**Kick-off: foldable mini camera quadcopter**

A consumer brand that sells only online wants a pocket quadcopter with a camera, for beginners who fly in living rooms and gardens. It competes on price: about US$30 retail for the set, so our ex-works cost must stay under US$11. Plan for 300,000 a year.

It must do the following.

- Fold to fit a carton insert of 150 x 110 x 55 mm, loose parts included.
- Be no more than 330 mm wide over the turning propellers, so that it flies nose first through a doorway with room to steer.
- Weigh no more than 120 g ready to fly, and lift at least 1.5 times its own weight.
- Fly 0.14 h on a charge, at a rating of 3.7 V and 15 W.
- Send a 720p picture to the brand's phone app by WiFi, and obey its existing 2.4 GHz handset. The camera must aim anywhere from level to at least 60 degrees down.
- Charge from the brand's 5 V micro-USB lead. The battery comes out without tools and cannot be connected the wrong way round.
- Take a knock of ten times its weight on any corner. Propellers that touch furniture must give way.
- Work dry, from 0 to 40 °C.

Most returns in this trade are for broken corners and propellers. The owner must be able to replace either with one small screwdriver. The packed product must survive a 1 m parcel drop, and the battery must pass UN 38.3 for air freight.

We are a toy and small-electronics maker with our own toolroom, assembly lines and board placement. Regular suppliers offer die casting, springs, turned and headed parts, sheet metal, extrusion, rubber, moulding in all common plastics, die cutting, printing, small motors and cells.

# The design

**What 120 g and 15 W leave us**

At the 120 g limit, 1.5 times the weight is 180 g of thrust, or 45 g from each rotor. My mass budget is 91 g. The parts as drawn come nearer 104 g, so I size for that: 26 g per rotor in hover. A knock of ten times the weight is then about 10 N on one corner. A flight of 0.14 h at 15 W takes 2.1 Wh. A 3.7 V, 0.6 Ah lithium polymer cell holds 2.2 Wh, so hover must be efficient.

**Large, slow propellers on cheap motors**

The cheapest drive is a small propeller directly on a brushed coreless motor. For a given thrust, ideal hover power rises as the diameter falls. A 65 mm propeller would need 116/65 = 1.8 times the power of a 116 mm one, and the flight would end after about 5 minutes. Brushless motors could turn large propellers directly, but each needs a three-phase controller, which the price does not allow.

I therefore gear brushed 8 x 16 mm motors down 4:1 to 116 mm propellers. The rotors stand 180 mm apart across and 126 mm fore and aft. That gives 180 + 116 = 296 mm over the discs, with 10 mm between front and rear discs in plan.

**Two storeys of arms**

If all four arms folded at one level, the front pair would lie outside the rear pair. Their hinges would have to move out by more than an arm's width on each side, and the body would grow wider and heavier with them. So the front arms sit 21 mm above the rear ones. The rear arms fold forward first, by 110 degrees. The front arms then fold aft above them, by 114 degrees, and the rear blades lie between the two levels.

The high front rotors need legs, which hang from the front pods. The tail stands on two feet on the body.

**Holding an arm open without a lock**

Each arm root turns on a hollow 5 mm post between the lower body and the top shell. A separate spring and latch would add parts at four places. Instead, a tongue moulded in the body's floor carries a ridge that clicks into notches under the root. Each notch is set slightly aside, so the ridge rides on one flank and presses the arm onto its stop.

I estimate the tongue at 9 N/mm. With the arm open it stays bent 0.4 mm, so it gives 3.6 N on a 45 degree flank at about 5.5 mm radius, or 20 mN m. The rotor's reaction is 7 mN m at most. What the bent ABS loses to creep is still to be worked out.

The body's walls are the stops. On a rear arm, 10 N at the pod becomes 10 x 72 / 9.2 = 78 N where the stop ends, so ribs inside the arm run to that place.

**A right-angle gearbox inside a pod**

The motor lies along the arm, where an upright 16 mm can would not fit the 9.2 mm depth. Its 9-tooth acetal pinion of module 0.3 drives a 36-tooth PA6 crown wheel.

| At the rotor | Needed | Available |
|---|---|---|
| Hover, about 5,700 rpm | 2.6 mN m | 3 mN m lasting |
| Full thrust, 7,500 rpm | 4.5 mN m | 7 mN m at the current limit |

The stainless shaft runs in two bronze bushes whose centres are 6.2 mm apart. One sits in a PA6 carrier that also holds the motor. The other sits in a cap pressed over a round pilot on that carrier, which keeps the two in line. End play is 0.03 + 0.13 = 0.16 mm. Six moulded faces of carrier, cap and wheel set it, each held to 0.04 to 0.07 mm either way. Their scatter is √(4 x 0.05² + 0.04² + 0.07²) = 0.13 mm, which is within the play, although all six at their worst together would clamp the spindle. The bands of both bushes and the shaft's collar must be added, and tight drives sorted out.

**Propellers that yield and come off**

Each PP blade turns on a pin, 100 degrees to either side. Spin throws it straight, and furniture pushes it back. The acetal hub is driven by two flats on the shaft and held by two snap fingers. They let go at about 10 N by estimate, against 0.45 N of thrust. The screws that free the blades enter from below, so the top stays plain and the owner pulls the propeller off first.

**A camera aimed by thumb**

A motorised gimbal does not fit the price. The camera housing turns between two cheeks under the nose. A rubber ring under each knob, squeezed from 1.0 to 0.75 mm, brakes it. It tilts from level to 70 degrees down and then still clears the floor by more than 4 mm.

**Battery and current**

The cell and its protection board form a 26 x 76 x 13 mm pack that slides in from the tail. A pack under a screwed hatch would need a tool. Two keys in the tunnel stop a pack that is upside down before it reaches the contacts. A thumb latch holds it, and its ribbed end stands 9 mm out of the tail.

A protection board alone would give the brand's lead nowhere to plug in. Mine also carries a micro-USB socket, whose mouth stands in a window of the pack's lid, and a 0.3 A charger chip that reads the cell's thermistor.

The controller, whose chips aren't in the model yet, limits each motor to 2.7 A, under the 3 A rating of its plug. The total is 4 x 2.7 + 0.3 = 11.1 A, and the 25C cell gives 15 A. How hot the two spring contacts get has yet to be calculated.

**Wires that fold**

Two 0.7 mm leads run inside each arm, round the hinge boss and out at the root, with a loop in the body for the swing. The supply leads are AWG 20. The camera's flat cable has its own loop for the tilt.

**Plastics and tools**

At 300,000 a year every plastic piece is injection moulded. Shells, arms and covers are ABS, with walls of about 1 mm. PA6 holds the hot motors, clear PC makes the window and lamp lenses, and acetal makes the pinion and the sprung hub. The shaft is cold headed and ground, because turning it from bar would waste metal and time on 1.2 million a year. Contacts are stamped from phosphor bronze.

Motors, cell, camera, video board, bushes, rubber rings, LEDs, power switch, charger and receiver chips, connectors and the 38 tapping screws are bought. The screws share one 1.4 mm diameter.

**Building and repairing it**

Drives, arms, camera, boards and battery are built aside. The lower body takes the lamps in its nose, the tunnel, contacts and flight board from above, then the camera and belly cover from below. The arms drop onto their posts and plug in. The top shell closes everything with six screws from below, and propellers and battery go on last.

To change an arm, the owner pulls out the pack, removes those six screws, lifts the shell, unplugs the motor and lifts the arm off.

**Against the brief**

- Folded size: met for the craft, at 131 x 96 x 46 mm with the blades laid along the arms, against 150 x 110 x 55 mm. Room for loose parts isn't shown; the brand must list them.
- Width in flight: met, 296 mm against 330 mm.
- Mass: about 104 g as drawn, over my budget of 91 g but under the limit; to be tested by weighing.
- Lift: 4 x 45 / 104 = 1.7 times the weight, if the motors still give their torque at 30,000 rpm; to be tested.
- Flight time: 2.22 Wh / 15 W = 0.148 h, with little in hand: 0.14 h takes 95% of the cell's rating. Its discharge curves at 4 A and 0 °C must allow that, or a larger cell is needed; to be tested.
- Camera tilt: met, 70 degrees against 60.
- Picture, handset and app: a camera, a video board and a receiver on the flight board are provided. The receiver must be of the handset's own type, which the brand has to name; to be tested.
- Charging: met, through the micro-USB socket on the protection board, which is reached with the pack taken out. It takes 0.6 Ah / 0.3 A = 2 h, and somewhat longer because the current tapers off at the end. With an empty cell the charger gives off (5 - 3) x 0.3 = 0.6 W, and this heat beside the cell is to be tested.
- Battery without tools, one way round: met, by the thumb latch and by keys that stop an upside-down pack 2.4 mm short.
- Propellers that give way: the pivots let a blade swing back when it is struck from the side; to be tested at full speed, and for knocks from above.
- Repair with one screwdriver: met for an arm (six screws) and for blades (two), not for a broken stop.
- Knock of 10 N: the arm stops should bear about 15 N; to be tested. The root's bending under a knock from above or below must be reckoned too. A harder crash can break an arm's root or a stop. The arm is a spare, but a broken stop costs the lower body. That stays open: the stops must be thickened until the arm breaks first.
- 0 to 40 °C: to be tested. The weak spot is the pinion's press fit. At its loosest and hot I expect it to carry 2.4 mN m against the motor's 2.1, so its bore is held to 0.03 mm either way.
- Parcel drop and UN 38.3: to be tested.
- Cost: not costed against the US$11, which needs suppliers' quotes before release. Brushed motors, moulded gears and springs, the hand-set camera and one screw diameter serve it.

design.py (build123d, millimetres) builds the pieces and their assembly, and ends with product, the parts list, where each made piece names the folder of its shop programs. Its other words: bodies: what moves as one, the first standing still; joins: how the copies of a body hold; joints: a tree, each at 0 in the pose drawn; stops: copies that meet at the end of a range; couples: gears, screws, belts and cables; followers: pushed along until they touch; cables: drawn only; order: each copy with the way it comes from, and how far; show: about six seconds of the product at work; bends: pressed aside as the other moves; limbs: a latch, tab or flap that bends as part of its piece; yearly: how many are made in a year; spec: the ratings, loads, sizes and flows of such a product; drives: what moves each axis; balances: it walks, flies, swims or balances; tolerances: datums, sizes and fits that matter, by piece. Part 1 of 3:

FILE: design.py
"""Folding mini camera quadcopter: four geared rotors on folding arms, a tilting nose camera, a slide-in battery."""
import math
from collections import namedtuple
from functools import cache

from build123d import *


# ---- mouldings and screws
WALL, FLOOR, RIB, ARM_WALL, COVER_WALL, CAMERA_WALL, CASE_WALL = 1.0, 1.0, 1.2, 0.9, 1.1, 1.1, 0.9
DRAFT, PIN_DRAFT, SHUT_DRAFT = 1.0, 0.6, 4.0
SCREW_D, SCREW_HEAD_D, SCREW_HEAD_H = 1.4, 2.7, 1.16  # pan-head tapping screws
PILOT_D, CLEAR_D, BOSS_D, COUNTERBORE_D, POST_D = 1.1, 1.6, 2.9, 3.1, 5.0
COVER_SCREW, SHELL_SCREW, KNOB_SCREW, LEAD_IN = 4, 5, 8, 0.35
SEAT_PRESS, PILOT_PRESS, KNURL_PRESS, PINION_PRESS, PLUG_PRESS, GLUE_PLAY, PINCH = 0.1, 0.06, 0.02, 0.04, 0.04, 0.08, 0.04

# ---- arms: origin on the hinge at the top face, x toward the rotor, +y on the side that folds against the body
ROTOR_X, ROTOR_Y = 90, 63
Arm = namedtuple("Arm", "way length sweep fold half top chamfers first_vent vent_rows riser stop bulkhead saddle blade_angle")
FRONT = Arm(-1, 76, 31, 114, 6.1, 37, (0.5, 0.5), 14.2, (-2.5, 2.5), (14.5, 21), 16.5, 10.8, 19.9, 42.5)
REAR = Arm(1, 72, 25, 110, 5.8, 16, (2.2, 0.5), 12.5, (-1.0, 2.9), (14, 22.5), 10, 9.2, 22, -35)
CORNERS = {"front left": (FRONT, -1), "front right": (FRONT, 1), "rear left": (REAR, -1), "rear right": (REAR, 1)}
ARM_DEPTH, ROOT_STEP, RISER_LEAN = 9.2, 2.2, 35
VENT_D, VENT_PITCH, VENTS = 2.0, 3.8, 6
HINGE_PLAY, ROOT_BOSS_D = 0.2, 7.1
WIRE_NOTCH, WIRE_SLIT = (4.0, 5.6), 0.9  # width and depth of the leads' window; the slit that they are laid in by
ROOT_RIB_DEPTH, LEAD_RIB_DEPTH, SADDLE_DEPTH = 8.2, 5.4, 7.2
DETENT_ANGLE, RIDGE_TOP, RIDGE_RISE, RIDGE_LENGTH = 280, 0.8, 1.2, 1.6  # a radial ridge with flanks of 45 degrees
NOTCH_ROOF, NOTCH_DEPTH, DETENT_PRELOADS = 1.2, 0.85, (0.4, 0.2)  # how far the ridge's spring stays bent with the arm open, and folded
POD_R, POD_BORE_R, POD_LEDGE = 7.8, 6.85, -1.65
DOME = [(7.7, -0.8), (7.3, -0.8), (7.15, 2.4, 2)]
DOME_INSIDE = [(6.3, POD_LEDGE), (6.25, 0.4), (5.3, 1.4)]
DOME_HOLE_D = 8.4
EAR_D, EAR_Y, EAR_TOP, EAR_ROUND = 3.4, 8.3, -1.8, 0.9
GUARD_PAD, GUARD_SLOT = (0.7, 4.6), 2.4  # seat for a propeller guard: how proud, how wide; its slot
COVER_START, COVER_INSET, COVER_SCREW_X, COVER_LIP, COVER_VENTS = 13.5, 0.6, 18, (32, 28), (4, 3, 2)
LEG = [(-3.2, -5.3), (-0.3, -7.7), (5.7, -5.1), (6.0, -2.6), (3.0, -0.4), (-2.6, -1.8)]  # outward, aft of the rotor axis
FOOT_SCALE, FOOT_AT, FOOT_ROUND = 0.58, (0.9, -2.0), 1.2
LEG_BASE, LEG_RAMP = 2.1, 8
SPIGOT_R, SPIGOT_TOP = (5.7, 6.8), -5.85  # the leg's ring inside the pod

# ---- drive: origin on the rotor axis at the arm's top face, the motor toward -x
MOTOR_D, MOTOR_LENGTH, MOTOR_SHAFT_D, MOTOR_FACE, MOTOR_Z = 8, 16, 1.0, -7.6, -5.05
MODULE, PINION_TEETH, CROWN_TEETH, PRESSURE_ANGLE, PINION_SHIFT, BACKLASH = 0.3, 9, 36, 20, 0.3, 0.06
PINION_TIP_R, PINION_ROOT_R, PINION_LENGTH, PINION_X, TIP_CLEARANCE = 1.7, 1.07, 2.6, -7.2, 0.08
PINION_BAND = 0.03  # plus or minus, on the bore, whose grip alone carries the motor's torque
CROWN_R, CROWN_TOP, CROWN_HUB_D, CROWN_HUB = (5.2, 5.9), -2.6, 4.2, (-4.85, -2.4)
TOOTH_TOE_R, TOOTH_TOE = 4.7, [(0.08, 1.45), (0.19, 1.83)]  # a buttress behind each tooth, clear of the pinion: half widths and heights over its axis
END_PLAY = (0.03, 0.13)  # the spindle's room under its collar, and over the wheel's hub
SEAT_BAND, WHEEL_BANDS = 0.05, (0.04, 0.07)  # plus or minus, on the moulded faces that set this room: of carrier and cap; under and on the wheel's hub
BUSH_BORE, BUSH_D, BUSH_LENGTH, BUSH_SEATS = 1.5, 3, 3, (-8.5, CROWN_HUB[1] + END_PLAY[1])
JOURNAL_D, WHEEL_SEAT_D, COLLAR_D, COLLAR_UNDER, SHAFT_FOOT = 1.46, 1.6, 2.4, BUSH_SEATS[0] + BUSH_LENGTH + END_PLAY[0], -8.4
SHAFT_FLATS, FLATS_START, GROOVE_D, GROOVE_Z, SHAFT_TIP, TIP_D = 1.0, 1.1, 0.8, (6.85, 7.15), 8.4, 0.5
CUP_R, CUP_WALL, CUP_BLOCK, FLANGE_R, PILOT_R, PILOT_TOP = 5.6, 0.65, 8.6, 6.74, 6.11, -4.15
SLEEVE_LENGTH, SLEEVE_GRIP, SLEEVE_WINDOW, PINION_HOLE_D = 11.2, 5, 4.6, 4.4
FLANGE_FLAT = 6.25  # leaves room in the pod for the gate's scar
CAP_UNDER, CAP_RING, CAP_RING_TOP, CAP_FLAT, CAP_NOTCH, BUSH_BOSS_D = BUSH_SEATS[1], (3.4, 4.15), 2.0, 6.1, 5.2, 4.6

# ---- propeller
PROPELLER_D, BLADE_PIVOT, BLADE_SWING = 116, 6, 100  # a blade swings until its root meets the hub or the plate
HUB_LENGTH, HUB_WIDTH, HUB_BOSS_D, HUB_BOSS_WIDTH = 20, 8.4, 6.9, 3.8
HUB_BOTTOM, HUB_FACE, PLATE_FACE, HUB_TOP = 4.0, 5.6, 7.8, 9.3
HUB_FOOT, HUB_FOOT_D, HUB_PLAY, WELL_D, WELL_FLOOR = 1.5, 3.2, 0.02, 5.2, 3.7
FINGER_WIDTH, FINGER_THICK, FINGER_TOP, BARB, BARB_WIDTH = 1.8, 0.8, 7.65, 0.3, 0.6
PIN_SOCKET, EYE_D, EYE_BORE, EYE_THICK = 0.7, 6.0, 3.1, 2.05
BLADE_TIP = PROPELLER_D / 2 - BLADE_PIVOT
# distance from the pivot; y and z of the leading edge; y and z of the trailing edge; thickness
BLADE = [(4.7, 3.8, 0.6, -3.2, -2.0, 1.2), (6.5, 5.2, 1.0, -5.2, -2.8, 1.2), (9, 6.3, 1.3, -6.9, -3.4, 1.1), (13, 7.0, 1.4, -7.5, -3.6, 1.1),
         (17, 6.7, 1.2, -7.2, -3.5, 1.0), (23, 6.0, 0.8, -6.6, -3.4, 1.0), (32, 5.1, 0.1, -5.8, -3.3, 0.9), (41, 4.2, -0.5, -4.9, -3.3, 0.9),
         (47, 3.6, -1.0, -4.4, -3.2, 0.9), (50.5, 3.2, -1.3, -4.0, -3.2, 0.9), (BLADE_TIP, 2.4, -1.6, -3.3, -3.1, 0.9)]
BLADE_EDGE, CAMBER, NECK_LENGTH, NECK_END_D = 0.7, 0.04, 10.5, 3.4

# ---- body: outlines are right halves from nose to tail; leans are one for each edge, from the nose on
NOSE_Y, TAIL_Y, SEAM_Z, STEP_Y = -71, 50, 32.4, (15.6, 16.8)
NOSE_SEAM = [(-68, 31.4), (-62, SEAM_Z)]
TRAY_FLOOR, BAY_FLOOR = (arm.top - ARM_DEPTH - HINGE_PLAY for arm in (FRONT, REAR))
REAR_SEAM_Z = REAR.top - ROOT_STEP + 0.2
TUB_UNDER, TUB_FLOOR, TUB_FRONT, HULL_WALL = 10.35, 11.5, -46, 1.1


def on_arm(arm, x, y, fold=0):
    """Where a point of a right-hand arm lies in plan, with the arm folded by so many degrees."""
    sweep, turn = math.radians(arm.sweep), math.radians(arm.sweep - fold)
    hinge_x, hinge_y = ROTOR_X - arm.length * math.cos(sweep), ROTOR_Y - arm.length * math.sin(sweep)
    return hinge_x + x * math.cos(turn) + y * math.sin(turn), arm.way * (hinge_y + x * math.sin(turn) - y * math.cos(turn))


WAIST_STOP, NECK_STOP = (on_arm(arm, arm.stop, arm.half + 0.08, arm.fold) for arm in (FRONT, REAR))  # the walls that stop the folded arms
NOSE = [(13, NOSE_Y), (16.5, -67.5), (27.8, -62.4), (29.7, -60), (31.7, -44)]
CANOPY = [*NOSE, (31.6, -13), (WAIST_STOP[0] + 0.1, -3), (20.5, 16), (18.8, 35), (17.8, TAIL_Y)]
CANOPY_LEAN = [6, 6, 9, 11, 15, 16, 3, 3, 3, 3, 2]
# y; height of the spine; its half width; half width and depth of its bevel; height of the shoulder at x = 30
ROOF = [(-74, 31.5, 13.0, 16.3, 0.9, 30.0), (-62, 35.7, 13.4, 16.4, 1.1, 33.6), (-50, 38.8, 13.7, 16.4, 1.3, 35.5), (-35, 41.3, 13.9, 16.4, 1.3, 36.8),
        (-20, 42.8, 13.9, 16.3, 1.2, 37.5), (-5, 43.5, 13.7, 16.0, 1.2, 36.8), (10, 43.7, 13.4, 15.4, 1.0, 33.8), (23, 43.7, 13.1, 14.7, 0.8, 30.8),
        (37, 43.4, 12.7, 14.0, 0.6, 28.0), (54, 42.6, 12.3, 13.5, 0.6, 26.0)]
TAIL_CREASE, TAIL_SLOPE = (35, 43.5), 35
TAIL_CORNER = [(12.8, 35, 43.5), (18, 33, 39.5), (13.5, 50, 33)]
WING = [(15, 13), (31.4, 24.8), (31.6, 29), (30.4, 42), (15, 50.2)]
WING_LEAN = [12, 6, 6, 8, 1]
WING_SECTION = [(34, 22.2), (22.4, 25.4), (17, 34)]
BUTTON_Y, BUTTON_D, BUTTON_TOP, BUTTON_SEAT, BUTTON_TRAVEL = 25.5, 6.8, 43.6, 42.2, 0.25
BUTTON_PLAY, BUTTON_STEM_D, BUTTON_SOCKET = 0.3, 4.2, 1.3
BUTTON_FLANGE = BUTTON_SEAT - 0.35 - BUTTON_TOP  # it floats under its seat, so that the shell never holds the switch down
TRAY = [*NOSE, (31.6, -20), (28, -16), (WAIST_STOP[0] + 0.1, -13.5), (WAIST_STOP[0] + 0.1, -3), (20.5, 19)]  # behind the shoulders
TRAY_LEAN = [-14, -8, -2, -6, -6, -3, -1, -1, -1, -1, -1]
TRAY_ROOM = [(12.4, -69.9), (15.1, -67), (19.8, -60.4), (28.4, -60.4), (30.6, -44), (30.5, -20.3), (27.4, -16.9),
             (WAIST_STOP[0] - 1.05, -14.3), (WAIST_STOP[0] - 1.05, -3), (19.3, 20)]
HULL = [(15.5, TUB_FRONT), (18, -43.5), (18.2, -26), (NECK_STOP[0], 10), (NECK_STOP[0], 27)]
BAY = [(17, 23.2), (28, 25), (31.6, 28.5), (30.4, 42), (18.7, 48.2), (18.7, TAIL_Y + 0.6)]
KEEL, KEEL_END = [(14, 27), (22.4, 24.1), (29.2, 27)], (-51, -46)
LAMP_X, LAMP_Z, LAMP_D, LENS_LENGTH, EYE_FLOOR_Y = 23.4, 28.3, 4.2, 3.2, -61.6
EYE_RIM = [(16.1, -67.6, 27.3), (22.4, -65.1, 24.9), (28.0, -62.4, 27.4), (28.0, -62.4, 31.5), (22.4, -65.1, 31.2), (16.1, -67.6, 30.4)]
EYE_FLOOR = [(20.6, 27.4), (22.9, 25.6), (26.2, 27.4), (26.2, 30.7), (22.6, 30.7), (20.6, 29.8)]
LED_D, LED_LEG, LED_FLANGE_Y, LED_TROUGH_Y = 3.0, (1.25, 4), -55.6, -51
NOSE_SCREW, NOSE_SEAT, PILOT_ENDS = (27, -43), 28.4, (35.4, 38, 22.5)
TONGUE_LENGTH, TONGUE_ROOT, TONGUE_WIDTH, TONGUE_NOSE, TONGUE_THICK, TONGUE_SLOT = 11.5, 3.6, 5.4, 1.0, 1.7, 0.8  # detent springs
TONGUE_SWELL, TONGUE_TAPER, POST_PAD_D = 0.7, 7, 7.4  # they thicken toward the root
STOP_BRACE = (5.6, 8.4)  # along the open rear arm
WAIST_Y, RISER_RELIEF = -3.3, (5, 1.3)  # the top shell clears the folded front arm's riser, so that the lower body is its stop
FOOT_XY, FOOT_SIZE = (11, 45.5), (9, 2.0)
BELLY = [(14.3, -45.5), (16.6, -43), (18.2, 15.2)]
BELLY_BOTTOM, BELLY_LEAN, BELLY_SEAT = 5.6, -14, 6.9
BELLY_SCREWS = [(x, y) for y in (-40.5, 10) for x in (-12, 12)]
FLOOR_WINDOW, FLOOR_WINDOW_Y, FLOOR_WINDOWS = (23, 13.5), -15.5, 3
Slots = namedtuple("Slots", "y pitch count length width")
BAY_VENTS, BELLY_VENTS = Slots(28.5, 3.4, 4, 18, 1.8), Slots(-2.5, 3.2, 9, 17, 1.8)
RAIL_X, CROSS_RIB_Y, STAR_R, TILT_STOP_X, TILT_STOP_LENGTH, HOLD_DOWN = 7, (27, 44), 4, 7.5, 4.5, (9, 46.5)
VIDEO_BOARD, VIDEO_Y, VIDEO_RIB_PITCH = (24, 22, 1), -24, 12
VIDEO_TOP = BELLY_BOTTOM + WALL + VIDEO_BOARD[2]

# ---- camera: origin on the tilt axis
CAMERA_Y, CAMERA_Z, CAMERA_TILT = -57, 14.8, 70
CAMERA_WIDTH, CAMERA_HEIGHT, CAMERA_FACE, CAMERA_RIM, CAMERA_CORNER, CAMERA_BEVEL = 20.6, 11, -9, 4.6, 1.8, 1.0
LUG_D, LUG_X, CHEEK_X, CHEEK_R, CHEEK_LEAN, CHEEK_ROUND = 7, 11.9, (12.1, 14.3), 6.5, (13, 4), 0.9
KNOB_D, KNOB_X = 7.4, (14.5, 17.2)
KNOB_PIN_D, KNOB_FLATS, KNOB_PIN_END, KNOB_SEAT, CHEEK_HOLE_D, KNOB_BOSS_X = 3.5, 3.0, 11.0, 16.0, 3.7, 8.2
RING_CORD, RING_SQUEEZE = 1.0, 0.25  # O-ring 3.5 x 1
WINDOW_D, BEZEL, WINDOW_R, WINDOW_PROUD = 7.6, 0.5, 8.3, 0.4
WINDOW_WALL, WINDOW_INDEX, APERTURE_D = 1.0, 1.585, 5.6
WINDOW_FLAT = 3.4  # on its lower edge, so that the gate's scar clears the seat
SENSOR_SIZE, SENSOR_FRONT, SENSOR_BACK, BARREL_D, BARREL_SEAT, SENSOR_RIB_X = 8, -6.7, 0.8, 6.8, 1.4, 3
CAMERA_FRONT, FLEX_WIDTH = 1.4, 7

# ---- battery, tunnel and boards
BATTERY_Y, BATTERY_SIZE, BATTERY_PLAY = -17, (26, 76, 13), 0.3
CELL_SIZE, CELL_Y = (20, 50, 6), 9  # lithium polymer pouch 602050
GUARD_BOARD, CELL_PADS = (23.4, 10.8, 0.8), [(8.4, -3.4), (-4.9, -3.5), (10, -0.7)]  # plus, minus, thermistor
USB_WINDOW, USB_SOCKET = (8.4, 3.4), (7.5, 5, 2.7)  # micro-USB B
USB_AT, CHARGER_AT = (0, 3.9), (-7.6, 1)  # on the protection board; the socket's mouth stands in the lid's window
LID_LIPS, LID_LIP_LENGTH = (6, 32, 59), 10
LATCH_ROOT, LATCH_WIDTH, LATCH_THICK, BARB_Y, BARB_RISE, LATCH_TRAVEL = 48, 8, 1.8, 64, 0.9, 6
LATCH_PLAY, KEY_X, KEY_LENGTH = 0.3, 10.4, 2.4  # the contacts' spring takes up the latch's play
GRIP_RIBS, GRIP_PITCH, GRIP_RIB, GRIP_RISE = 3, 2.4, 1.0, 0.7
TUNNEL_HALF, TUNNEL_SPAN, TUNNEL_ARCHES = 13.4, (-25, 48.9), [(-40, -20), (-11, 5), (11, 24), (29, 42)]
TUNNEL_CEILING = TUB_FLOOR + BATTERY_SIZE[2] + BATTERY_PLAY
TUNNEL_EAR_X, TUNNEL_SCREW_Y, TUNNEL_PEG_Y = 16.2, 8, -12
CONTACT_X, CONTACT_Y, CONTACT_Z, CONTACT_WIDTH, CONTACT_THICK, CONTACT_RADIUS = 7.5, -22.3, 28.6, 4, 0.3, 0.9
CONTACT_TAG, CONTACT_LEG, CONTACT_TIP, CONTACT_BENDS, CONTACT_WIRE_HOLE = 4.6, 9, 2, (75, 55), (-3.3, 1.2)
BOARD_SIZE, BOARD_CORNER, BOARD_Y, BOARD_Z = (26, 46, 1), 1, 7, 30
ROOF_WINDOWS = [(BOARD_Y, 3, (9, 9)), (36, 1, (10, 11))]  # middle, rows, size
BOARD_SCREWS, BOARD_PEGS = [(-10.4, -20.4), (10.4, 20.4)], [(10.4, -20.4), (-10.4, 20.4)]
MOTOR_SOCKETS = {"front left": (-10.1, -12.3), "front right": (10.1, -12.3), "rear left": (-10.1, 8.3), "rear right": (10.1, 8.3)}
MOTOR_SOCKET_SIZE, MOTOR_PLUG_SIZE, MOTOR_PLUG_SEAT, MOTOR_PITCH = (4.5, 4.2, 1.45), (3.4, 3.0, 1.15), 0.4, 1.2  # Molex Pico-EZmate, 3 A a contact
LAMP_SOCKET, VIDEO_SOCKET, SOCKET_PITCH, SOCKET_DEPTH, SOCKET_HEIGHT, PLUG_HEIGHT = (-4, -20.4), (4, -20.4), 1.25, 3.2, 4.2, 3.9  # Molex PicoBlade
SUPPLY_PADS, ANTENNA_PAD, BAROMETER_AT = [(-CONTACT_X, -16.6), (CONTACT_X, -16.6)], (6.6, 20.6), (8.6, 0.5)
RECEIVER_SIZE, RECEIVER_AT = (4, 4, 0.9), (6.6, 15.5)
SWITCH_SIZE, SWITCH_HEIGHT, PLUNGER_D = (4.5, 4.5, 3), 5, 2.5
FOAM_SIZE, FOAM_CORNER, FOAM_SEAT = (8, 8, 12), 1, 42.7

# ---- wires
MOTOR_WIRE, SIGNAL_WIRE, SUPPLY_WIRE, FLEX_THICK, BEND_RATIO = 0.7, 0.6, 1.8, 0.2, 3.3  # AWG 28 in ETFE, AWG 30, AWG 20 (0.5 mm2) in silicone
PLUG_SEAT, WIRE_ARCH = 1.2, 39

UP = (Align.CENTER, Align.CENTER, Align.MIN)


# ---- plain helpers
def tan(degrees):
    return math.tan(math.radians(degrees))


def both_sides(half):
    """A closed counter-clockwise outline from its right half."""
    return [*half, *[(-x, y) for x, y in reversed(half)]]


def both_leans(leans):
    """A lean for each edge of such an outline, from those of its nose, its right side and its tail."""
    return [*leans[1:], *leans[-2::-1]]


def inset(points, by):
    """A counter-clockwise outline with each edge moved inward by its own amount."""
    lines = []
    for (ax, ay), (bx, by_), amount in zip(points, [*points[1:], points[0]], by):
        length = math.hypot(bx - ax, by_ - ay)
        nx, ny = (ay - by_) / length, (bx - ax) / length
        lines.append((nx, ny, nx * ax + ny * ay + amount))
    return [((c * e - b * f) / (a * e - b * d), (a * f - c * d) / (a * e - b * d)) for (a, b, c), (d, e, f) in zip([lines[-1], *lines], lines)]


def drafted(points, z, bottom, top, lean=DRAFT, wall=0.0):
    """A prism with this outline at height z, whose sides lean inward as they rise and stand in by wall."""
    leans = lean if isinstance(lean, list) else [lean] * len(points)
    with BuildPart() as prism:
        for level in (bottom, top):
            with BuildSketch(Plane.XY.offset(level)):
                Polygon(*inset(points, [wall * math.hypot(1, tan(a)) + (level - z) * tan(a) for a in leans]), align=None)
        loft(ruled=True)
    return prism.part


def rectangle(x0, x1, y0, y1):
    return [(x0, y0), (x1, y0), (x1, y1), (x0, y1)]


def slab(x0, x1, y0, y1, z0, z1):
    with BuildPart() as block:
        with Locations(((x0 + x1) / 2, (y0 + y1) / 2, (z0 + z1) / 2)):
            Box(abs(x1 - x0), abs(y1 - y0), abs(z1 - z0))
    return block.part


def rib(x0, x1, y0, y1, root, tip):
    """A drafted rib that has these sizes at its tip."""
    return drafted(rectangle(x0, x1, y0, y1), tip, min(root, tip), max(root, tip), math.copysign(PIN_DRAFT, tip - root))


def turned(profile):
    """A body of revolution about z from its (radius, height) corners; a third number rounds the corner."""
    with BuildPart() as body:
        with BuildSketch(Plane.XZ) as section:
            Polygon(*[corner[:2] for corner in profile], align=None)
            for r, z, size in (corner for corner in profile if len(corner) == 3):
                fillet(section.vertices().sort_by_distance((r, z, 0))[0], size)
        revolve(axis=Axis.Z)
    return body.part


def peg(d, root, tip, draft=PIN_DRAFT):
    """A boss, or the core pin of a hole: d across at its tip and wider toward its root."""
    return turned([(0, root), (d / 2 + abs(tip - root) * tan(draft), root), (d / 2, tip), (0, tip)])


def spigot(d, root, tip):
    """A boss with a lead-in at its tip."""
    r, lead = d / 2, math.copysign(LEAD_IN, tip - root)
    return turned([(0, root), (r + abs(tip - root) * tan(PIN_DRAFT), root), (r, tip - lead), (r - LEAD_IN, tip), (0, tip)])


def funnel(d, mouth, way):
    """The lead-in of a bore that opens at this height, upward (1) or downward (-1)."""
    return turned([(0, mouth + way * 0.1), (d / 2 + LEAD_IN + 0.1, mouth + way * 0.1), (d / 2 - 0.1, mouth - way * (LEAD_IN + 0.1)), (0, mouth - way * (LEAD_IN + 0.1))])


def across(plane, points, start, end):
    """An outline on the plane, drawn out along its normal."""
    with BuildPart() as prism:
        with BuildSketch(plane.offset(start)):
            Polygon(*points, align=None)
        extrude(amount=end - start, dir=plane.z_dir)
    return prism.part


def pair(shape):
    return [shape, shape.mirror(Plane.YZ)]


def sides(x, y):
    return (x, y), (-x, y)


# ---- top shell
def under_seam():
    """All that lies under the stepped seam between the two shells."""
    return across(Plane.YZ, [(-100, -20), (80, -20), (80, REAR_SEAM_Z), (STEP_Y[1], REAR_SEAM_Z), (STEP_Y[0], SEAM_Z), *NOSE_SEAM[::-1], (-100, NOSE_SEAM[0][1])], -60, 60)


@cache
def top_body(wall=0.0):
    """Canopy and rear wings as one solid; with a wall, the room under them."""
    bottom = REAR_SEAM_Z - 5 - wall
    with BuildPart() as body:
        for y, top, spine, bevel, depth, shoulder in ROOF:
            edge = shoulder + (shoulder - top + depth) * 8 / (30 - bevel)
            section = both_sides([(38, 0), (38, edge), (bevel, top - depth), (spine, top)])
            with BuildSketch(Plane.XZ.offset(-y)):
                Polygon(*inset(section, [wall] * len(section)), align=None)
        loft()
        add(drafted(both_sides(CANOPY), SEAM_Z, SEAM_Z - 2 - wall, 45, both_leans(CANOPY_LEAN), wall)
            + drafted(both_sides([(WAIST_STOP[0] + 0.1, -3), *CANOPY[-3:]]), SEAM_Z, bottom, SEAM_Z, both_leans([0, *CANOPY_LEAN[-4:]]), wall), mode=Mode.INTERSECT)
        split(bisect_by=Plane((0, *TAIL_CREASE), z_dir=(0, tan(TAIL_SLOPE), 1)).offset(-wall), keep=Keep.BOTTOM)
        for side in (-1, 1):
            a, b, c = (Vector(side * x, y, z) for x, y, z in TAIL_CORNER)
            split(bisect_by=Plane(a, z_dir=(b - a).cross(c - a) * side).offset(-wall), keep=Keep.BOTTOM)
        section = both_sides([(34, 0), *WING_SECTION])
        add(pair(drafted(WING, REAR_SEAM_Z, bottom, 32, WING_LEAN, wall) & across(Plane.XZ, inset(section, [wall] * len(section)), -60, 0)))
    return body.part


def arm_window(arm, end, z, height, gap=0.0):
    """The right-hand opening that an arm swings in, from its open position to the wall's end at (x, y)."""
    corners = [on_arm(arm, 0, -arm.half - gap), on_arm(arm, 40, -arm.half - gap), (60, end[1]), (end[0] - 2, end[1]), (end[0] - 2, on_arm(arm, 0, 0)[1])]
    return drafted(corners[::-arm.way], z, *sorted((z, z + height)), -math.copysign(SHUT_DRAFT, height))


def battery_mouth(z, height):
    half = BATTERY_SIZE[0] / 2 + BATTERY_PLAY
    return drafted(rectangle(-half, half, TAIL_Y - 3, TAIL_Y + 12), z, *sorted((z, z + height)), -math.copysign(SHUT_DRAFT if height > 0 else 2, height))


def top_openings():
    roof, (length, rise) = FRONT.top - ROOT_STEP + 0.25, RISER_RELIEF
    relief = drafted(rectangle(WAIST_STOP[0] - 2, 40, WAIST_Y - length, WAIST_Y), roof, roof - 1, roof + rise, SHUT_DRAFT)
    return [*pair(arm_window(FRONT, (WAIST_STOP[0], WAIST_Y), roof, -5, 0.3) + relief), battery_mouth(TUNNEL_CEILING, -14)]


def hinge_seat(arm):
    """Height at which the head of a hinge screw bears."""
    return arm.top - ARM_DEPTH + 2.8


def shell_screws():
    """Place and seat of the six screws that draw the shells together."""
    return [(*xy, seat) for at, seat in ((NOSE_SCREW, NOSE_SEAT), *((on_arm(arm, 0, 0), hinge_seat(arm)) for arm in (FRONT, REAR))) for xy in sides(*at)]


@cache
def make_top_shell():
    with BuildPart() as fittings:
        for x, y, seat in shell_screws():
            with Locations((x, y)):
                add(spigot(BOSS_D, 45, seat + FLOOR))
        for arm in (FRONT, REAR):  # a star of ribs holds each arm root down
            with Locations(*sides(*on_arm(arm, 0, 0))), PolarLocations(0, 2, angular_range=180):
                add(rib(-STAR_R, STAR_R, -RIB / 2, RIB / 2, 45, arm.top - ROOT_STEP))
        with Locations((0, BUTTON_Y)):
            add(peg(BUTTON_D + 2.8, 45, BUTTON_SEAT))
        add(pair(rib(HOLD_DOWN[0], HOLD_DOWN[0] + WALL, HOLD_DOWN[1], TAIL_Y + 2, 45, TUNNEL_CEILING + WALL + 0.1)))  # hold the tunnel down on the battery's latch
        add(top_body(WALL / 2) + slab(-29, 29, -50, 0, 25, SEAM_Z), mode=Mode.INTERSECT)
    with BuildPart() as shell:
        add(top_body())
        add(top_body(WALL), mode=Mode.SUBTRACT)
        add(under_seam(), mode=Mode.SUBTRACT)
        add(top_openings(), mode=Mode.SUBTRACT)
        add(fittings.part)
        for (x, y, seat), end in zip(shell_screws(), (z for z in PILOT_ENDS for _ in range(2))):
            with Locations((x, y)):
                mouth = seat + FLOOR - 0.1
                add(peg(PILOT_D + 0.05 - 2 * (end - mouth) * tan(PIN_DRAFT), mouth, end), mode=Mode.SUBTRACT)
        with Locations((0, BUTTON_Y)):
            bore = BUTTON_D + 2 * BUTTON_PLAY
            add([peg(bore, BUTTON_SEAT - 1, 45, 0), funnel(bore, BUTTON_SEAT, -1)], mode=Mode.SUBTRACT)
    return shell.part


def make_power_button():
    """Its hollow stem is pressed onto the switch's plunger, up to a shoulder."""
    shoulder, flange = BOARD_Z + BOARD_SIZE[2] + SWITCH_HEIGHT - BUTTON_TOP, BUTTON_FLANGE
    end, socket = shoulder - BUTTON_SOCKET, PLUNGER_D - PLUG_PRESS
    with BuildPart() as button:
        add(turned([(0, flange - WALL), (BUTTON_D / 2 + 1, flange - WALL), (BUTTON_D / 2 + 1, flange), (BUTTON_D / 2, flange), (BUTTON_D / 2, -LEAD_IN), (BUTTON_D / 2 - LEAD_IN, 0), (0, 0)]))
        add(peg(BUTTON_STEM_D, flange - WALL, end))
        add([peg(socket - 0.7, end, -1.2), peg(socket, end, shoulder, 0), funnel(socket, end, -1)], mode=Mode.SUBTRACT)
    return button.part


# ---- lower body
def hull_room(wall):
    """The room in tub, rear bay and nose tray: what lies inside walls and floors of this thickness."""
    sunk = WALL - wall
    with BuildPart() as room:
        add(drafted(both_sides(HULL), BAY_FLOOR, BAY_FLOOR - sunk, SEAM_Z + 1, -DRAFT, HULL_WALL - sunk))
        add(across(Plane.YZ, [(-60, 0), (STEP_Y[1] + 0.2 - sunk, 0), (STEP_Y[0] + HULL_WALL - sunk, TUB_FLOOR - sunk), (-60, TUB_FLOOR - sunk)], -30, 30), mode=Mode.SUBTRACT)
        add(drafted(both_sides(BAY), REAR_SEAM_Z, BAY_FLOOR - sunk, REAR_SEAM_Z + 1, -DRAFT, wall))
        add(drafted(both_sides(TRAY_ROOM), SEAM_Z, TRAY_FLOOR - sunk, SEAM_Z + 1, both_leans([-14, -8, -1, -1, -6, -3, -1, -1, -1, -1, -1]), -sunk))
    return room.part


def lower_openings():
    return [*pair(arm_window(FRONT, WAIST_STOP, TRAY_FLOOR, 6, 0.02)), *pair(arm_window(REAR, NECK_STOP, BAY_FLOOR, 9, 0.02)), battery_mouth(TUB_FLOOR, 4)]


def eye_recess():
    """The right lamp's faceted recess and lens seat, drawn out forward."""
    back = EYE_FLOOR_Y - LED_FLANGE_Y + 1
    with BuildPart() as recess:
        floor = [Vector(x, EYE_FLOOR_Y, z) for x, z in EYE_FLOOR]
        rim = [Vector(p) for p in EYE_RIM]
        mouth = [Vector(LAMP_X + (p.X - LAMP_X) * 1.25, -90, LAMP_Z + (p.Z - LAMP_Z) * 1.15) for p in rim]
        add(ConvexPolyhedron([tuple(p) for p in (*floor, *rim, *mouth)], align=None))
        with Locations(Plane((LAMP_X, EYE_FLOOR_Y, LAMP_Z), z_dir=(0, -1, 0))):
            add(turned([(0, back), ((LED_D + GLUE_PLAY) / 2, back), ((LED_D + GLUE_PLAY) / 2, back + 2.7), (LED_D / 2 + 0.08, -0.7), (LAMP_D / 2, -0.7), (LAMP_D / 2, 0.5), (0, 0.5)]))
    return recess.part


def detent_r(arm):
    return arm.half - ARM_WALL / 2


def detent_at(arm):
    return on_arm(arm, detent_r(arm) * math.cos(math.radians(DETENT_ANGLE)), detent_r(arm) * math.sin(math.radians(DETENT_ANGLE)))


def tongue_outline(arm, grow=0.0):
    """x0, x1, y0, y1 of the right-hand detent spring: in front it is rooted toward the nose, behind toward the middle."""
    x, y = detent_at(arm)
    if arm is FRONT:
        return x - TONGUE_WIDTH / 2 - grow, x + TONGUE_WIDTH / 2 + grow, y - TONGUE_LENGTH, y + TONGUE_NOSE + grow
    return x - TONGUE_LENGTH, x + RIDGE_TOP / 2 + RIDGE_RISE + grow, y - TONGUE_NOSE - grow, y - TONGUE_NOSE + TONGUE_WIDTH + grow


def detent_spring(arm, floor):
    """The right-hand tongue with its ridge, as moulded: the arm's rim holds it bent."""
    (x0, x1, y0, y1), (x, y), (hinge_x, hinge_y) = tongue_outline(arm), detent_at(arm), on_arm(arm, 0, 0)
    plane, root, tip, span = (Plane.YZ, y0, y1, (x0, x1)) if arm is FRONT else (Plane.XZ, x0, x1, (-y1, -y0))
    under, swell = floor - TONGUE_THICK, floor + TONGUE_SWELL
    with BuildPart() as spring:
        with Locations(Location((x, y, floor), math.degrees(math.atan2(y - hinge_y, x - hinge_x)))):
            add(across(Plane.YZ, both_sides([(RIDGE_TOP / 2 + RIDGE_RISE, 0), (RIDGE_TOP / 2, RIDGE_RISE)]), -RIDGE_LENGTH / 2, RIDGE_LENGTH / 2))
        add(slab(x0, x1, y0, y1, floor, floor + RIDGE_RISE), mode=Mode.INTERSECT)
        add(across(plane, [(root - TONGUE_ROOT, under), (tip, under), (tip, floor), (root + TONGUE_TAPER, floor), (root, swell), (root - TONGUE_ROOT, swell)], *span))
    return spring.part


def screw_post(floor, seat, top):
    """A hollow post: the screw's head is sunk in it from below, and the other shell's boss enters it from above."""
    r = COUNTERBORE_D / 2
    return peg(POST_D - 2 * (top - floor) * tan(PIN_DRAFT), floor - 0.5, top), turned(
        [(0, floor - 2), (r + 0.05, floor - 2), (r - 0.02, seat), (CLEAR_D / 2, seat), (CLEAR_D / 2, seat + FLOOR), (r - 0.03, seat + FLOOR), (r + 0.02, top + 0.1), (0, top + 0.1)])


def tilt_stop():
    """y and z of the rib's corner that the camera's top meets at both ends of its tilt."""
    rise = CAMERA_HEIGHT / 2 - 0.05
    return CAMERA_Y - rise * tan(CAMERA_TILT / 2), CAMERA_Z + rise


def vent_slots(slots, z):
    with BuildSketch(Plane.XY.offset(z)) as vents:
        with Locations((0, slots.y)), GridLocations(slots.pitch, 1, slots.count, 1):
            SlotOverall(slots.length, slots.width, rotation=90)
    return vents.sketch


def hull_half(y):
    """Half the width of the tub at its foot."""
    (x0, y0), (x1, y1) = HULL[2:4]
    return x0 + (x1 - x0) * (y - y0) / (y1 - y0)


@cache
def make_lower_body():
    tray_under, bay_under = TRAY_FLOOR - FLOOR, BAY_FLOOR - FLOOR
    with BuildPart() as tray:
        keel = across(Plane.XZ, KEEL, -KEEL_END[1], 75) & across(Plane.YZ, [(-80, 24), (KEEL_END[0], 24), (KEEL_END[1], 27), (-80, 27)], 0, 40)
        add([slab(-40, 40, -80, 30, tray_under, SEAM_Z + 0.5), *pair(keel)])
        add(drafted(both_sides(TRAY), SEAM_Z, 23.5, SEAM_Z + 1, both_leans(TRAY_LEAN)), mode=Mode.INTERSECT)
    with BuildPart() as cheek:
        top = tray_under + 0.5
        with BuildSketch(Plane.YZ.offset(CHEEK_X[0] - 1)):
            with BuildLine():
                front, back = ((CAMERA_Y + CHEEK_R * math.cos(math.radians(a)), CAMERA_Z + CHEEK_R * math.sin(math.radians(a))) for a in (180 + CHEEK_LEAN[0], -CHEEK_LEAN[1]))
                ThreePointArc(front, (CAMERA_Y, CAMERA_Z - CHEEK_R), back)
                Polyline(back, (back[0] + (top - back[1]) * tan(CHEEK_LEAN[1]), top), (front[0] - (top - front[1]) * tan(CHEEK_LEAN[0]), top), front)
            make_face()
        extrude(amount=5)
        add(drafted(rectangle(*CHEEK_X, -80, -40), CAMERA_Z, 5, 30, -DRAFT), mode=Mode.INTERSECT)
        fillet(cheek.faces().sort_by(Axis.X)[-1].edges().sort_by(Axis.Z)[:-1], CHEEK_ROUND)
    with BuildPart() as body:
        add(drafted(both_sides(HULL), BAY_FLOOR, bay_under, tray_under + 0.5, -DRAFT))
        add(across(Plane.YZ, [(-60, 0), (STEP_Y[0] + 0.2, 0), (STEP_Y[0] - 0.1, TUB_UNDER), (-60, TUB_UNDER)], -30, 30), mode=Mode.SUBTRACT)
        add([drafted(both_sides(BAY), REAR_SEAM_Z, bay_under, REAR_SEAM_Z + 0.5, -DRAFT), tray.part])
        add(under_seam(), mode=Mode.INTERSECT)
        add(hull_room(WALL), mode=Mode.SUBTRACT)
        add(lower_openings(), mode=Mode.SUBTRACT)
        # lamp eyes; behind each a socket for its LED, and a trough to push it in by
        with Locations(*sides(LAMP_X, 0)):
            add(slab(-2.1, 2.1, LED_FLANGE_Y - 1.3, LED_TROUGH_Y, LAMP_Z - 2, TRAY_FLOOR + 0.1), mode=Mode.SUBTRACT)
            add(rib(-2.4, 2.4, EYE_FLOOR_Y + 0.8, LED_FLANGE_Y - 1.05, LAMP_Z - 2.3, LAMP_Z + 2.4))
        add(pair(eye_recess()), mode=Mode.SUBTRACT)
        # camera cheeks and tilt stops
        stop_y, stop_z = tilt_stop()
        add([*pair(cheek.part), *pair(rib(TILT_STOP_X, TILT_STOP_X + RIB, stop_y - TILT_STOP_LENGTH, stop_y, tray_under + 0.5, stop_z))])
        with Locations((0, CAMERA_Y, CAMERA_Z)):
            Cylinder(CHEEK_HOLE_D / 2, 2 * KNOB_X[1], rotation=(0, 90, 0), mode=Mode.SUBTRACT)
        # hinge posts on pads, detent springs with the ribs that stiffen their roots, braces for the rear stops, nose posts
        posts = [(NOSE_SCREW, TRAY_FLOOR, NOSE_SEAT, SEAM_Z - 0.2)]
        for arm, floor in ((FRONT, TRAY_FLOOR), (REAR, BAY_FLOOR)):
            posts.append((on_arm(arm, 0, 0), floor, hinge_seat(arm), arm.top - ROOT_STEP - 0.2))
            with Locations(*sides(*on_arm(arm, 0, 0))):
                add(screw_post(*posts[-1][1:])[0])
                add([peg(POST_D - 0.2, floor - 0.1, floor + LEAD_IN + 0.1, 45), peg(POST_PAD_D, floor - FLOOR, floor - TONGUE_THICK, 45)])
            add(pair(slab(*tongue_outline(arm, TONGUE_SLOT), floor - TONGUE_THICK - 0.1, floor + 0.1)), mode=Mode.SUBTRACT)
            add(pair(detent_spring(arm, floor)))
        root = tongue_outline(FRONT)[2]
        add(pair(rib(HULL[1][0], NOSE_SCREW[0], root - 2 * RIB, root - 0.3, TRAY_FLOOR - 0.5, TRAY_FLOOR + 2)))
        root, _, y0, y1 = tongue_outline(REAR)
        add(rib(0.4 - root, root - 0.4, (y0 + y1 - RIB) / 2, (y0 + y1 + RIB) / 2, BAY_FLOOR - 0.5, TUB_FLOOR - 0.5))
        brace = [on_arm(REAR, x, -REAR.half - y) for x, y in ((STOP_BRACE[0], 0.3), (STOP_BRACE[0], 0.3 + RIB), (STOP_BRACE[1] - 0.8, 0.3 + RIB), (STOP_BRACE[1], 0.3))]
        add(pair(drafted(brace[::-1], REAR_SEAM_Z, BAY_FLOOR - 0.5, REAR_SEAM_Z - 0.2, PIN_DRAFT)))
        with Locations(*sides(*NOSE_SCREW)):
            add(screw_post(*posts[0][1:])[0])
        for at, floor, seat, top in posts:
            with Locations(*sides(*at)):
                add([screw_post(floor, seat, top)[1], funnel(COUNTERBORE_D, top, 1)], mode=Mode.SUBTRACT)
        # posts for the tunnel, rails for the battery, bosses for the belly cover, feet, vents
        for y in (TUNNEL_SCREW_Y, TUNNEL_PEG_Y):
            with Locations(*sides(TUNNEL_EAR_X, y)):
                add(peg(BOSS_D, TUB_FLOOR - 0.5, TUNNEL_CEILING))
            add(pair(rib(TUNNEL_EAR_X, hull_half(y) - 0.2, y - RIB, y + RIB, TUB_FLOOR - 0.5, TUNNEL_CEILING - 1)))
        with Locations(*sides(TUNNEL_EAR_X, TUNNEL_SCREW_Y)):
            add(peg(PILOT_D, TUNNEL_CEILING + 1, TUNNEL_CEILING - COVER_SCREW, 0), mode=Mode.SUBTRACT)
        with Locations(*sides(TUNNEL_EAR_X, TUNNEL_PEG_Y)):
            add(locating_peg(TUNNEL_CEILING))
        add(pair(rib(RAIL_X, RAIL_X + HULL_WALL, STEP_Y[0] + 0.4, TAIL_Y, BAY_FLOOR - 0.5, TUB_FLOOR)))
        for y in CROSS_RIB_Y:
            add(pair(rib(RAIL_X + 0.4, TUNNEL_HALF + 1.5, y - RIB / 2, y + RIB / 2, BAY_FLOOR - 0.5, TUB_FLOOR - 0.1)))
        with Locations(*BELLY_SCREWS):
            add(peg(BOSS_D, TUB_UNDER + 0.5, BELLY_SEAT + FLOOR))
            add(peg(PILOT_D, BELLY_SEAT, TUB_FLOOR + 0.5, 0), mode=Mode.SUBTRACT)
        with BuildSketch():
            with Locations(*sides(*FOOT_XY)):
                SlotOverall(*FOOT_SIZE)
        extrude(amount=bay_under + 0.5, taper=-3)
        with BuildSketch(Plane.XY.offset(TUB_UNDER - 0.5)):
            with Locations((0, FLOOR_WINDOW_Y)), GridLocations(1, FLOOR_WINDOW[1] + 2, 1, FLOOR_WINDOWS):
                RectangleRounded(*FLOOR_WINDOW, 2)
        extrude(amount=2, mode=Mode.SUBTRACT)
        extrude(vent_slots(BAY_VENTS, bay_under - 0.5), amount=2, mode=Mode.SUBTRACT)
    return body.part


def locating_peg(z):
    r = (CLEAR_D - 0.2) / 2
    return turned([(0, z - 0.5), (r, z - 0.5), (r, z + 1.4), (r - 0.3, z + 1.7), (0, z + 1.7)])


def make_lamp_lens():
    r = (LAMP_D - GLUE_PLAY) / 2
    with BuildPart() as lens:
        with BuildSketch(Plane.XZ):
            with BuildLine():
                Polyline((0, LENS_LENGTH), (0, 0), (r - 0.2, 0), (r, 0.2), (r, LENS_LENGTH - 1.1))
                TangentArc((0, LENS_LENGTH), (r, LENS_LENGTH - 1.1), tangent=(1, 0))
            make_face()
        revolve(axis=Axis.Z)
    return lens.part


def belly_body(wall=0.0):
    return drafted(both_sides(BELLY), TUB_UNDER, BELLY_BOTTOM + wall, TUB_UNDER + wall, both_leans([BELLY_LEAN, BELLY_LEAN, BELLY_LEAN, -2]), wall)


def flex_notch():
    return drafted(rectangle(-FLEX_WIDTH / 2 - 0.5, FLEX_WIDTH / 2 + 0.5, TUB_FRONT - 14, TUB_FRONT + 4), TUB_UNDER, TUB_UNDER - 1.8, TUB_UNDER + 1, -SHUT_DRAFT)


def make_belly_cover():
    floor = BELLY_BOTTOM + WALL
    post, hole = screw_post(floor, BELLY_SEAT, TUB_UNDER - 1)
    with BuildPart() as cover:
        add(belly_body())
        add([belly_body(WALL), flex_notch()], mode=Mode.SUBTRACT)
        with Locations(*BELLY_SCREWS):
            add(post)
            add(hole, mode=Mode.SUBTRACT)
        with Locations((0, VIDEO_Y, floor)), GridLocations(VIDEO_BOARD[0] + 0.4 + RIB, VIDEO_RIB_PITCH, 2, 2):
            Box(RIB, 4, 1.5, align=UP)
        extrude(vent_slots(BELLY_VENTS, BELLY_BOTTOM), amount=WALL, mode=Mode.SUBTRACT)
    return cover.part


# ---- arms
@cache
def arm_body(arm, wall=0.0):
    """Beam and pod as one solid; with a wall, the room inside, open below."""
    below = 1 if wall else 0
    with BuildPart() as body:
        with BuildSketch(Plane.XY.offset(-ARM_DEPTH - below)):
            with Locations(((arm.length - 2) / 2, 0)):
                SlotCenterToCenter(arm.length - 2, 2 * (arm.half - wall + below * tan(DRAFT)))
        extrude(amount=ARM_DEPTH + below - wall, taper=DRAFT)
        for side, size in zip((-1, 1), arm.chamfers):
            if size > wall:
                split(bisect_by=Plane((0, side * (arm.half - ARM_DEPTH * tan(DRAFT)), -size), z_dir=(0, side, 1)).offset(-1.15 * wall), keep=Keep.BOTTOM)
        slope = (arm.riser[1] - arm.riser[0]) / (2 * arm.half)
        riser = [(-20, -10), (sum(arm.riser) / 2 - 10 * slope, -10), (sum(arm.riser) / 2 + 10 * slope, 10), (-20, 10)]
        add(drafted(inset(riser, [0, -1.4 * wall, 0, 0]), 0, -ROOT_STEP - wall, 1, [0, -RISER_LEAN, 0, 0]), mode=Mode.SUBTRACT)
        with Locations((arm.length, 0)):
            if wall:
                grow = ARM_WALL - wall
                add(turned([(0, -ARM_DEPTH - 1), (POD_BORE_R + grow + 0.01, -ARM_DEPTH - 1), (POD_BORE_R + grow - 0.08, POD_LEDGE + grow), *[(r + grow, z + grow) for r, z in DOME_INSIDE], (0, DOME_INSIDE[-1][1] + grow)]))
            else:
                add(turned([(0, -ARM_DEPTH), (POD_R, -ARM_DEPTH), *DOME, (0, DOME[-1][1])]))
    return body.part


def wire_notch(arm):
    return drafted(rectangle(-arm.half - 2, -ROOT_BOSS_D / 2 - 0.5, -WIRE_NOTCH[0] / 2, WIRE_NOTCH[0] / 2), -WIRE_NOTCH[1], -WIRE_NOTCH[1], 0, -SHUT_DRAFT)


def wire_slit(arm):
    """It opens into the roof of the folded arm's notch, so that the detent never crosses it."""
    y = detent_r(arm) * math.sin(math.radians(DETENT_ANGLE - arm.fold)) + 0.15
    return slab(-arm.half - 2, -ROOT_BOSS_D / 2 - 0.5, y - WIRE_SLIT / 2, y + WIRE_SLIT / 2, -ARM_DEPTH - 1, -WIRE_NOTCH[1])


def cover_screws(arm):
    return [(arm.length, -EAR_Y), (arm.length, EAR_Y), (COVER_SCREW_X, 0)]


def detent_notches(arm):
    """Each notch lies to one side of the ridge, which so rides on one flank and presses the arm onto its stop."""
    with BuildPart() as notches:
        for angle, way, preload in zip((DETENT_ANGLE, DETENT_ANGLE - arm.fold), (1, -1), DETENT_PRELOADS):
            aside = (NOTCH_ROOF - RIDGE_TOP) / 2 + NOTCH_DEPTH - (RIDGE_RISE - HINGE_PLAY - preload)
            with PolarLocations(detent_r(arm), 1, angle), Locations((0, way * aside, -ARM_DEPTH)):
                add(across(Plane.YZ, both_sides([(NOTCH_ROOF / 2 + NOTCH_DEPTH + 0.1, -0.1), (NOTCH_ROOF / 2, NOTCH_DEPTH)]), -1.2, 1.2))
    return notches.part


def motor_saddle(arm):
    """A rib across the channel that pinches the motor's can behind the carrier's sleeve."""
    x, r = arm.length - arm.saddle, MOTOR_D / 2 - PINCH
    with BuildPart() as saddle:
        add(rib(x - ARM_WALL / 2, x + ARM_WALL / 2, -7, 7, 0, -SADDLE_DEPTH))
        with BuildSketch(Plane.YZ.offset(x)):
            with Locations((0, MOTOR_Z)):
                Circle(r)
            Polygon(*both_sides([(r + 0.05 + LEAD_IN, -SADDLE_DEPTH), (r + 0.05, 2 * LEAD_IN - SADDLE_DEPTH), (r, MOTOR_Z)]), align=None)
        extrude(amount=1, both=True, mode=Mode.SUBTRACT)
    return saddle.part

@cache
def arm_shell(arm):
    motor_back = arm.length + MOTOR_FACE - MOTOR_LENGTH - 0.2
    with BuildPart() as shell:
        add(arm_body(arm))
        with Locations(*cover_screws(arm)[:2]):
            add(turned([(0, -ARM_DEPTH), (EAR_D / 2, -ARM_DEPTH), (EAR_D / 2 - 0.08, EAR_TOP, EAR_ROUND), (0, EAR_TOP)]))
        with Locations((arm.length, 0)):
            add(rib(POD_R - 1, POD_R + GUARD_PAD[0] - 0.1, -GUARD_PAD[1] / 2, GUARD_PAD[1] / 2, -ARM_DEPTH, -1.2))
            add(rib(POD_R + 0.05, POD_R + 2, -GUARD_SLOT / 2, GUARD_SLOT / 2, 0, 1.5 - ARM_DEPTH), mode=Mode.SUBTRACT)
        add(arm_body(arm, ARM_WALL), mode=Mode.SUBTRACT)
        # hinge boss, braced to where the body's stops bear; boss for the cover; the motor's saddle and two ribs behind it
        with BuildPart(mode=Mode.PRIVATE) as fittings:
            add(peg(ROOT_BOSS_D - 0.15, 0, -ARM_DEPTH))
            half = ARM_WALL / 2
            add(rib(0, arm.bulkhead, -half, half, 0, -ROOT_RIB_DEPTH))
            for x, y in ((0, -7), (arm.bulkhead, -7), (FRONT.stop, 7)):
                add(rib(x - half, x + half, *sorted((0, y)), 0, -ROOT_RIB_DEPTH))
            add(rib(arm.bulkhead, COVER_SCREW_X, -half, half, 0, -LEAD_RIB_DEPTH))  # the leads cross the arm under these three
            for x, y in ((arm.bulkhead, 7), (FRONT.stop, -7)):
                add(rib(x - half, x + half, *sorted((0, y)), 0, -LEAD_RIB_DEPTH))
            with Locations(cover_screws(arm)[2]):
                add(peg(BOSS_D, 0, -ARM_DEPTH))
            add([rib(motor_back - 0.8, motor_back, y0, y1, 0, -7) for y0, y1 in ((-7, -2.6), (2.6, 7))])
            add(motor_saddle(arm))
            add(arm_body(arm, ARM_WALL / 2), mode=Mode.INTERSECT)
        add(fittings.part)
        add([peg(POST_D + 0.05, -ARM_DEPTH - 0.1, -ROOT_STEP + 0.1), funnel(POST_D + 0.2, -ARM_DEPTH, -1), wire_notch(arm), wire_slit(arm), detent_notches(arm)], mode=Mode.SUBTRACT)
        with Locations(*cover_screws(arm)):
            add(peg(PILOT_D, -ARM_DEPTH - 1, EAR_TOP - ARM_WALL - 0.2, 0), mode=Mode.SUBTRACT)
        with BuildSketch(Plane.XY.offset(-1.5)):
            with Locations(*[(arm.length - arm.first_vent - k * VENT_PITCH, y) for k in range(VENTS) for y in arm.vent_rows]):
                Circle(VENT_D / 2)
            with Locations((arm.length, 0)):
                Circle(DOME_HOLE_D / 2)
        extrude(amount=5, mode=Mode.SUBTRACT)
    return shell.part


def other_hand(part):
    with BuildPart() as mirrored:
        mirror(part, about=Plane.XZ)
    return mirrored.part


def make_front_right_arm():
    return arm_shell(FRONT)


def make_front_left_arm():
    return other_hand(arm_shell(FRONT))


def make_rear_left_arm():
    return arm_shell(REAR)


def make_rear_right_arm():
    return other_hand(arm_shell(REAR))


def cover_depth(arm):
    """Thickness of the cover under the pod."""
    return LEG_BASE if arm is FRONT else COVER_WALL


def arm_cover(arm):
    """The plate under an arm; two lips locate it in the channel, and a pad holds the motor up in its saddle."""
    with BuildPart() as cover:
        with BuildSketch(Plane.XY.offset(-ARM_DEPTH)):
            with Locations(((COVER_START + arm.length) / 2, 0)):
                RectangleRounded(arm.length - COVER_START, 2 * (arm.half - COVER_INSET), 1.5)
            with Locations((arm.length, 0)):
                Circle(POD_R)
                SlotCenterToCenter(2 * EAR_Y, EAR_D, rotation=90)
            with Locations(*cover_screws(arm)):
                Circle(CLEAR_D / 2, mode=Mode.SUBTRACT)
            with Locations((arm.length + MOTOR_FACE - MOTOR_LENGTH / 2 - 1, 0)), GridLocations(VENT_PITCH, *COVER_VENTS):
                Circle(VENT_D / 2, mode=Mode.SUBTRACT)
        extrude(amount=-cover_depth(arm))
        if arm is FRONT:  # a ramp leads from the plate down to the leg's base
            under, pod = -ARM_DEPTH - COVER_WALL, arm.length - POD_R + 1
            add(across(Plane.XZ, [(0, under), (0, -ARM_DEPTH - LEG_BASE), (pod, -ARM_DEPTH - LEG_BASE), (pod - LEG_RAMP, under)], -arm.half, arm.half), mode=Mode.SUBTRACT)
        with Locations((arm.length - arm.saddle, 0, -ARM_DEPTH)):
            Box(RIB, 1.6, ARM_DEPTH + MOTOR_Z - MOTOR_D / 2 + PINCH, align=UP)
        lip = arm.half - ARM_WALL - 0.12
        add([slab(COVER_LIP[0], arm.length - COVER_LIP[1], side * (lip - COVER_WALL), side * lip, -ARM_DEPTH, 1 - ARM_DEPTH) for side in (-1, 1)])
    return cover.part


def leg_body(wall=0.0):
    """The tapering leg in the front right arm's frame; with a wall, its hollow."""
    floor = -FRONT.top
    foot = [(FOOT_AT[0] + x * FOOT_SCALE, FOOT_AT[1] + y * FOOT_SCALE) for x, y in LEG]
    levels = [(0.1 - ARM_DEPTH, LEG, wall + 0.15), (floor + 1.5, foot, wall)] if wall else [(0.5 - ARM_DEPTH - LEG_BASE, LEG, 0), (floor, foot, 0.05)]
    with BuildPart() as leg:
        for z, outline, by in levels:
            with BuildSketch(Plane((FRONT.length, 0, z)).rotated((0, 0, FRONT.sweep))):
                Polygon(*inset(outline, [by] * len(outline)), align=None)
        loft(ruled=True)
        if wall:
            with Locations((FRONT.length, 0)):
                add(peg(2 * (SPIGOT_R[0] + WALL - wall) - 0.8, 0, floor), mode=Mode.INTERSECT)
        else:
            fillet(leg.edges().group_by(Axis.Z)[0], FOOT_ROUND)
    return leg.part


def leg_spigot():
    """A ring that stands in the pod round the carrier's cup, open toward the motor. It leads the leg's bending into the arm."""
    inner, outer = SPIGOT_R
    with BuildPart() as ring:
        add(turned([(inner, -ARM_DEPTH), (outer, -ARM_DEPTH), (outer - 0.03, SPIGOT_TOP - LEAD_IN), (outer - LEAD_IN, SPIGOT_TOP), (inner + 0.04, SPIGOT_TOP)]))
        add(drafted(rectangle(-POD_R, 0, -CUP_BLOCK / 2 - 0.3, CUP_BLOCK / 2 + 0.3), -ARM_DEPTH, -ARM_DEPTH, 0, -DRAFT), mode=Mode.SUBTRACT)
    return ring.part


@cache
def make_front_right_cover():
    with BuildPart() as cover:
        add([arm_cover(FRONT), leg_body()])
        add(leg_body(WALL), mode=Mode.SUBTRACT)
        with Locations((FRONT.length, 0)):
            add(leg_spigot())
    return cover.part


def make_front_left_cover():
    return other_hand(make_front_right_cover())


def make_rear_cover():
    return arm_cover(REAR)


# ---- drive
MOTOR_PLANE = Plane((MOTOR_FACE, 0, MOTOR_Z), x_dir=(0, 0, 1), z_dir=(1, 0, 0))


def cup_body(wall=0.0):
    """The gear cup, squared off toward the motor, with a flange and a pilot for the cap; with a wall, the room in it."""
    half = CUP_BLOCK / 2 - wall
    with BuildPart() as cup:
        if wall:
            floor = BUSH_SEATS[0] - CUP_WALL + wall
            add([peg(2 * (CUP_R - wall) - 0.1, 0, floor), peg(2 * (PILOT_R - wall), 0, MOTOR_Z), drafted(rectangle(MOTOR_FACE + wall + 0.3, 0, -half, half), MOTOR_Z, floor, 0, -PIN_DRAFT)])
        else:
            add(turned([(0, -ARM_DEPTH), (CUP_R - 0.05, -ARM_DEPTH), (CUP_R, MOTOR_Z - CUP_WALL), (FLANGE_R, MOTOR_Z - CUP_WALL), (FLANGE_R, MOTOR_Z),
                        (PILOT_R, MOTOR_Z), (PILOT_R, PILOT_TOP - 0.25), (PILOT_R - 0.2, PILOT_TOP), (0, PILOT_TOP)]))
            add(drafted(rectangle(MOTOR_FACE + 0.1, 0, -half, half), MOTOR_Z, -ARM_DEPTH, MOTOR_Z, -PIN_DRAFT))
    return cup.part


def motor_seat():
    """The sleeve's bore with the pinion's way into the cup."""
    r = (MOTOR_D - SEAT_PRESS) / 2
    with BuildPart() as seat:
        with Locations(MOTOR_PLANE):
            add(turned([(0, 2.2), (PINION_HOLE_D / 2, 2.2), (PINION_HOLE_D / 2, 0), (r, 0), (r, -SLEEVE_GRIP), (r + 0.14, -SLEEVE_LENGTH + 0.4), (r + 0.33, -SLEEVE_LENGTH - 0.1), (r + 0.5, -SLEEVE_LENGTH - 15), (0, -SLEEVE_LENGTH - 15)]))
    return seat.part


def make_motor_carrier():
    with BuildPart() as carrier:
        with BuildSketch(MOTOR_PLANE.offset(-SLEEVE_LENGTH)):
            Circle(MOTOR_D / 2 + 0.72)
            Rectangle(2 * (ARM_DEPTH + MOTOR_Z) - 0.2, 20, mode=Mode.INTERSECT)
        extrude(amount=SLEEVE_LENGTH + 0.9)
        add(slab(MOTOR_FACE - SLEEVE_LENGTH - 1, MOTOR_FACE, -SLEEVE_WINDOW / 2, SLEEVE_WINDOW / 2, -12, 0), mode=Mode.SUBTRACT)
        add(cup_body())
        add([cup_body(CUP_WALL), motor_seat()], mode=Mode.SUBTRACT)
        add(peg(BUSH_BOSS_D, BUSH_SEATS[0] - 0.2, BUSH_SEATS[0] + BUSH_LENGTH - 0.1))
        add(bush_seat(BUSH_SEATS[0], 1), mode=Mode.SUBTRACT)
        split(bisect_by=Plane.YZ.offset(FLANGE_FLAT), keep=Keep.BOTTOM)
    return carrier.part


def bush_seat(shoulder, way):
    r = (BUSH_D - SEAT_PRESS) / 2
    return turned([(radius, shoulder + way * z) for radius, z in ((0, -1.5), (1, -1.5), (1, 0), (r, 0), (r, BUSH_LENGTH - 0.4), (r + 0.4, BUSH_LENGTH + 0.3), (0, BUSH_LENGTH + 0.3))])


def cap_notch():
    """The pinion's way through the cap's skirt."""
    return drafted(rectangle(-30, -4, -CAP_NOTCH / 2, CAP_NOTCH / 2), CAP_UNDER, MOTOR_Z - 0.1, CAP_UNDER, SHUT_DRAFT)


def make_pod_cap():
    """Its skirt is pressed over the carrier's pilot and stands on the flange, so that the two bushes are in line."""
    shoulder, disc, bore = BUSH_SEATS[1] + BUSH_LENGTH, POD_LEDGE + PINCH, PILOT_R - PILOT_PRESS / 2
    with BuildPart() as cap:
        add(turned([(0, CAP_UNDER), (bore - 0.02, CAP_UNDER), (bore, PILOT_TOP), (bore, MOTOR_Z), (FLANGE_R, MOTOR_Z), (FLANGE_R - 0.04, disc), (CAP_RING[1] + 0.04, disc),
                    (CAP_RING[1], CAP_RING_TOP - 0.3), (CAP_RING[1] - 0.2, CAP_RING_TOP), (CAP_RING[0], CAP_RING_TOP), (CAP_RING[0] - 0.05, disc),
                    (BUSH_BOSS_D / 2, disc), (BUSH_BOSS_D / 2 - 0.05, shoulder + 0.6), (0, shoulder + 0.6)]))
        add([bush_seat(shoulder, -1), cap_notch()], mode=Mode.SUBTRACT)
        split(bisect_by=Plane.YZ.offset(-CAP_FLAT), keep=Keep.TOP)
    return cap.part
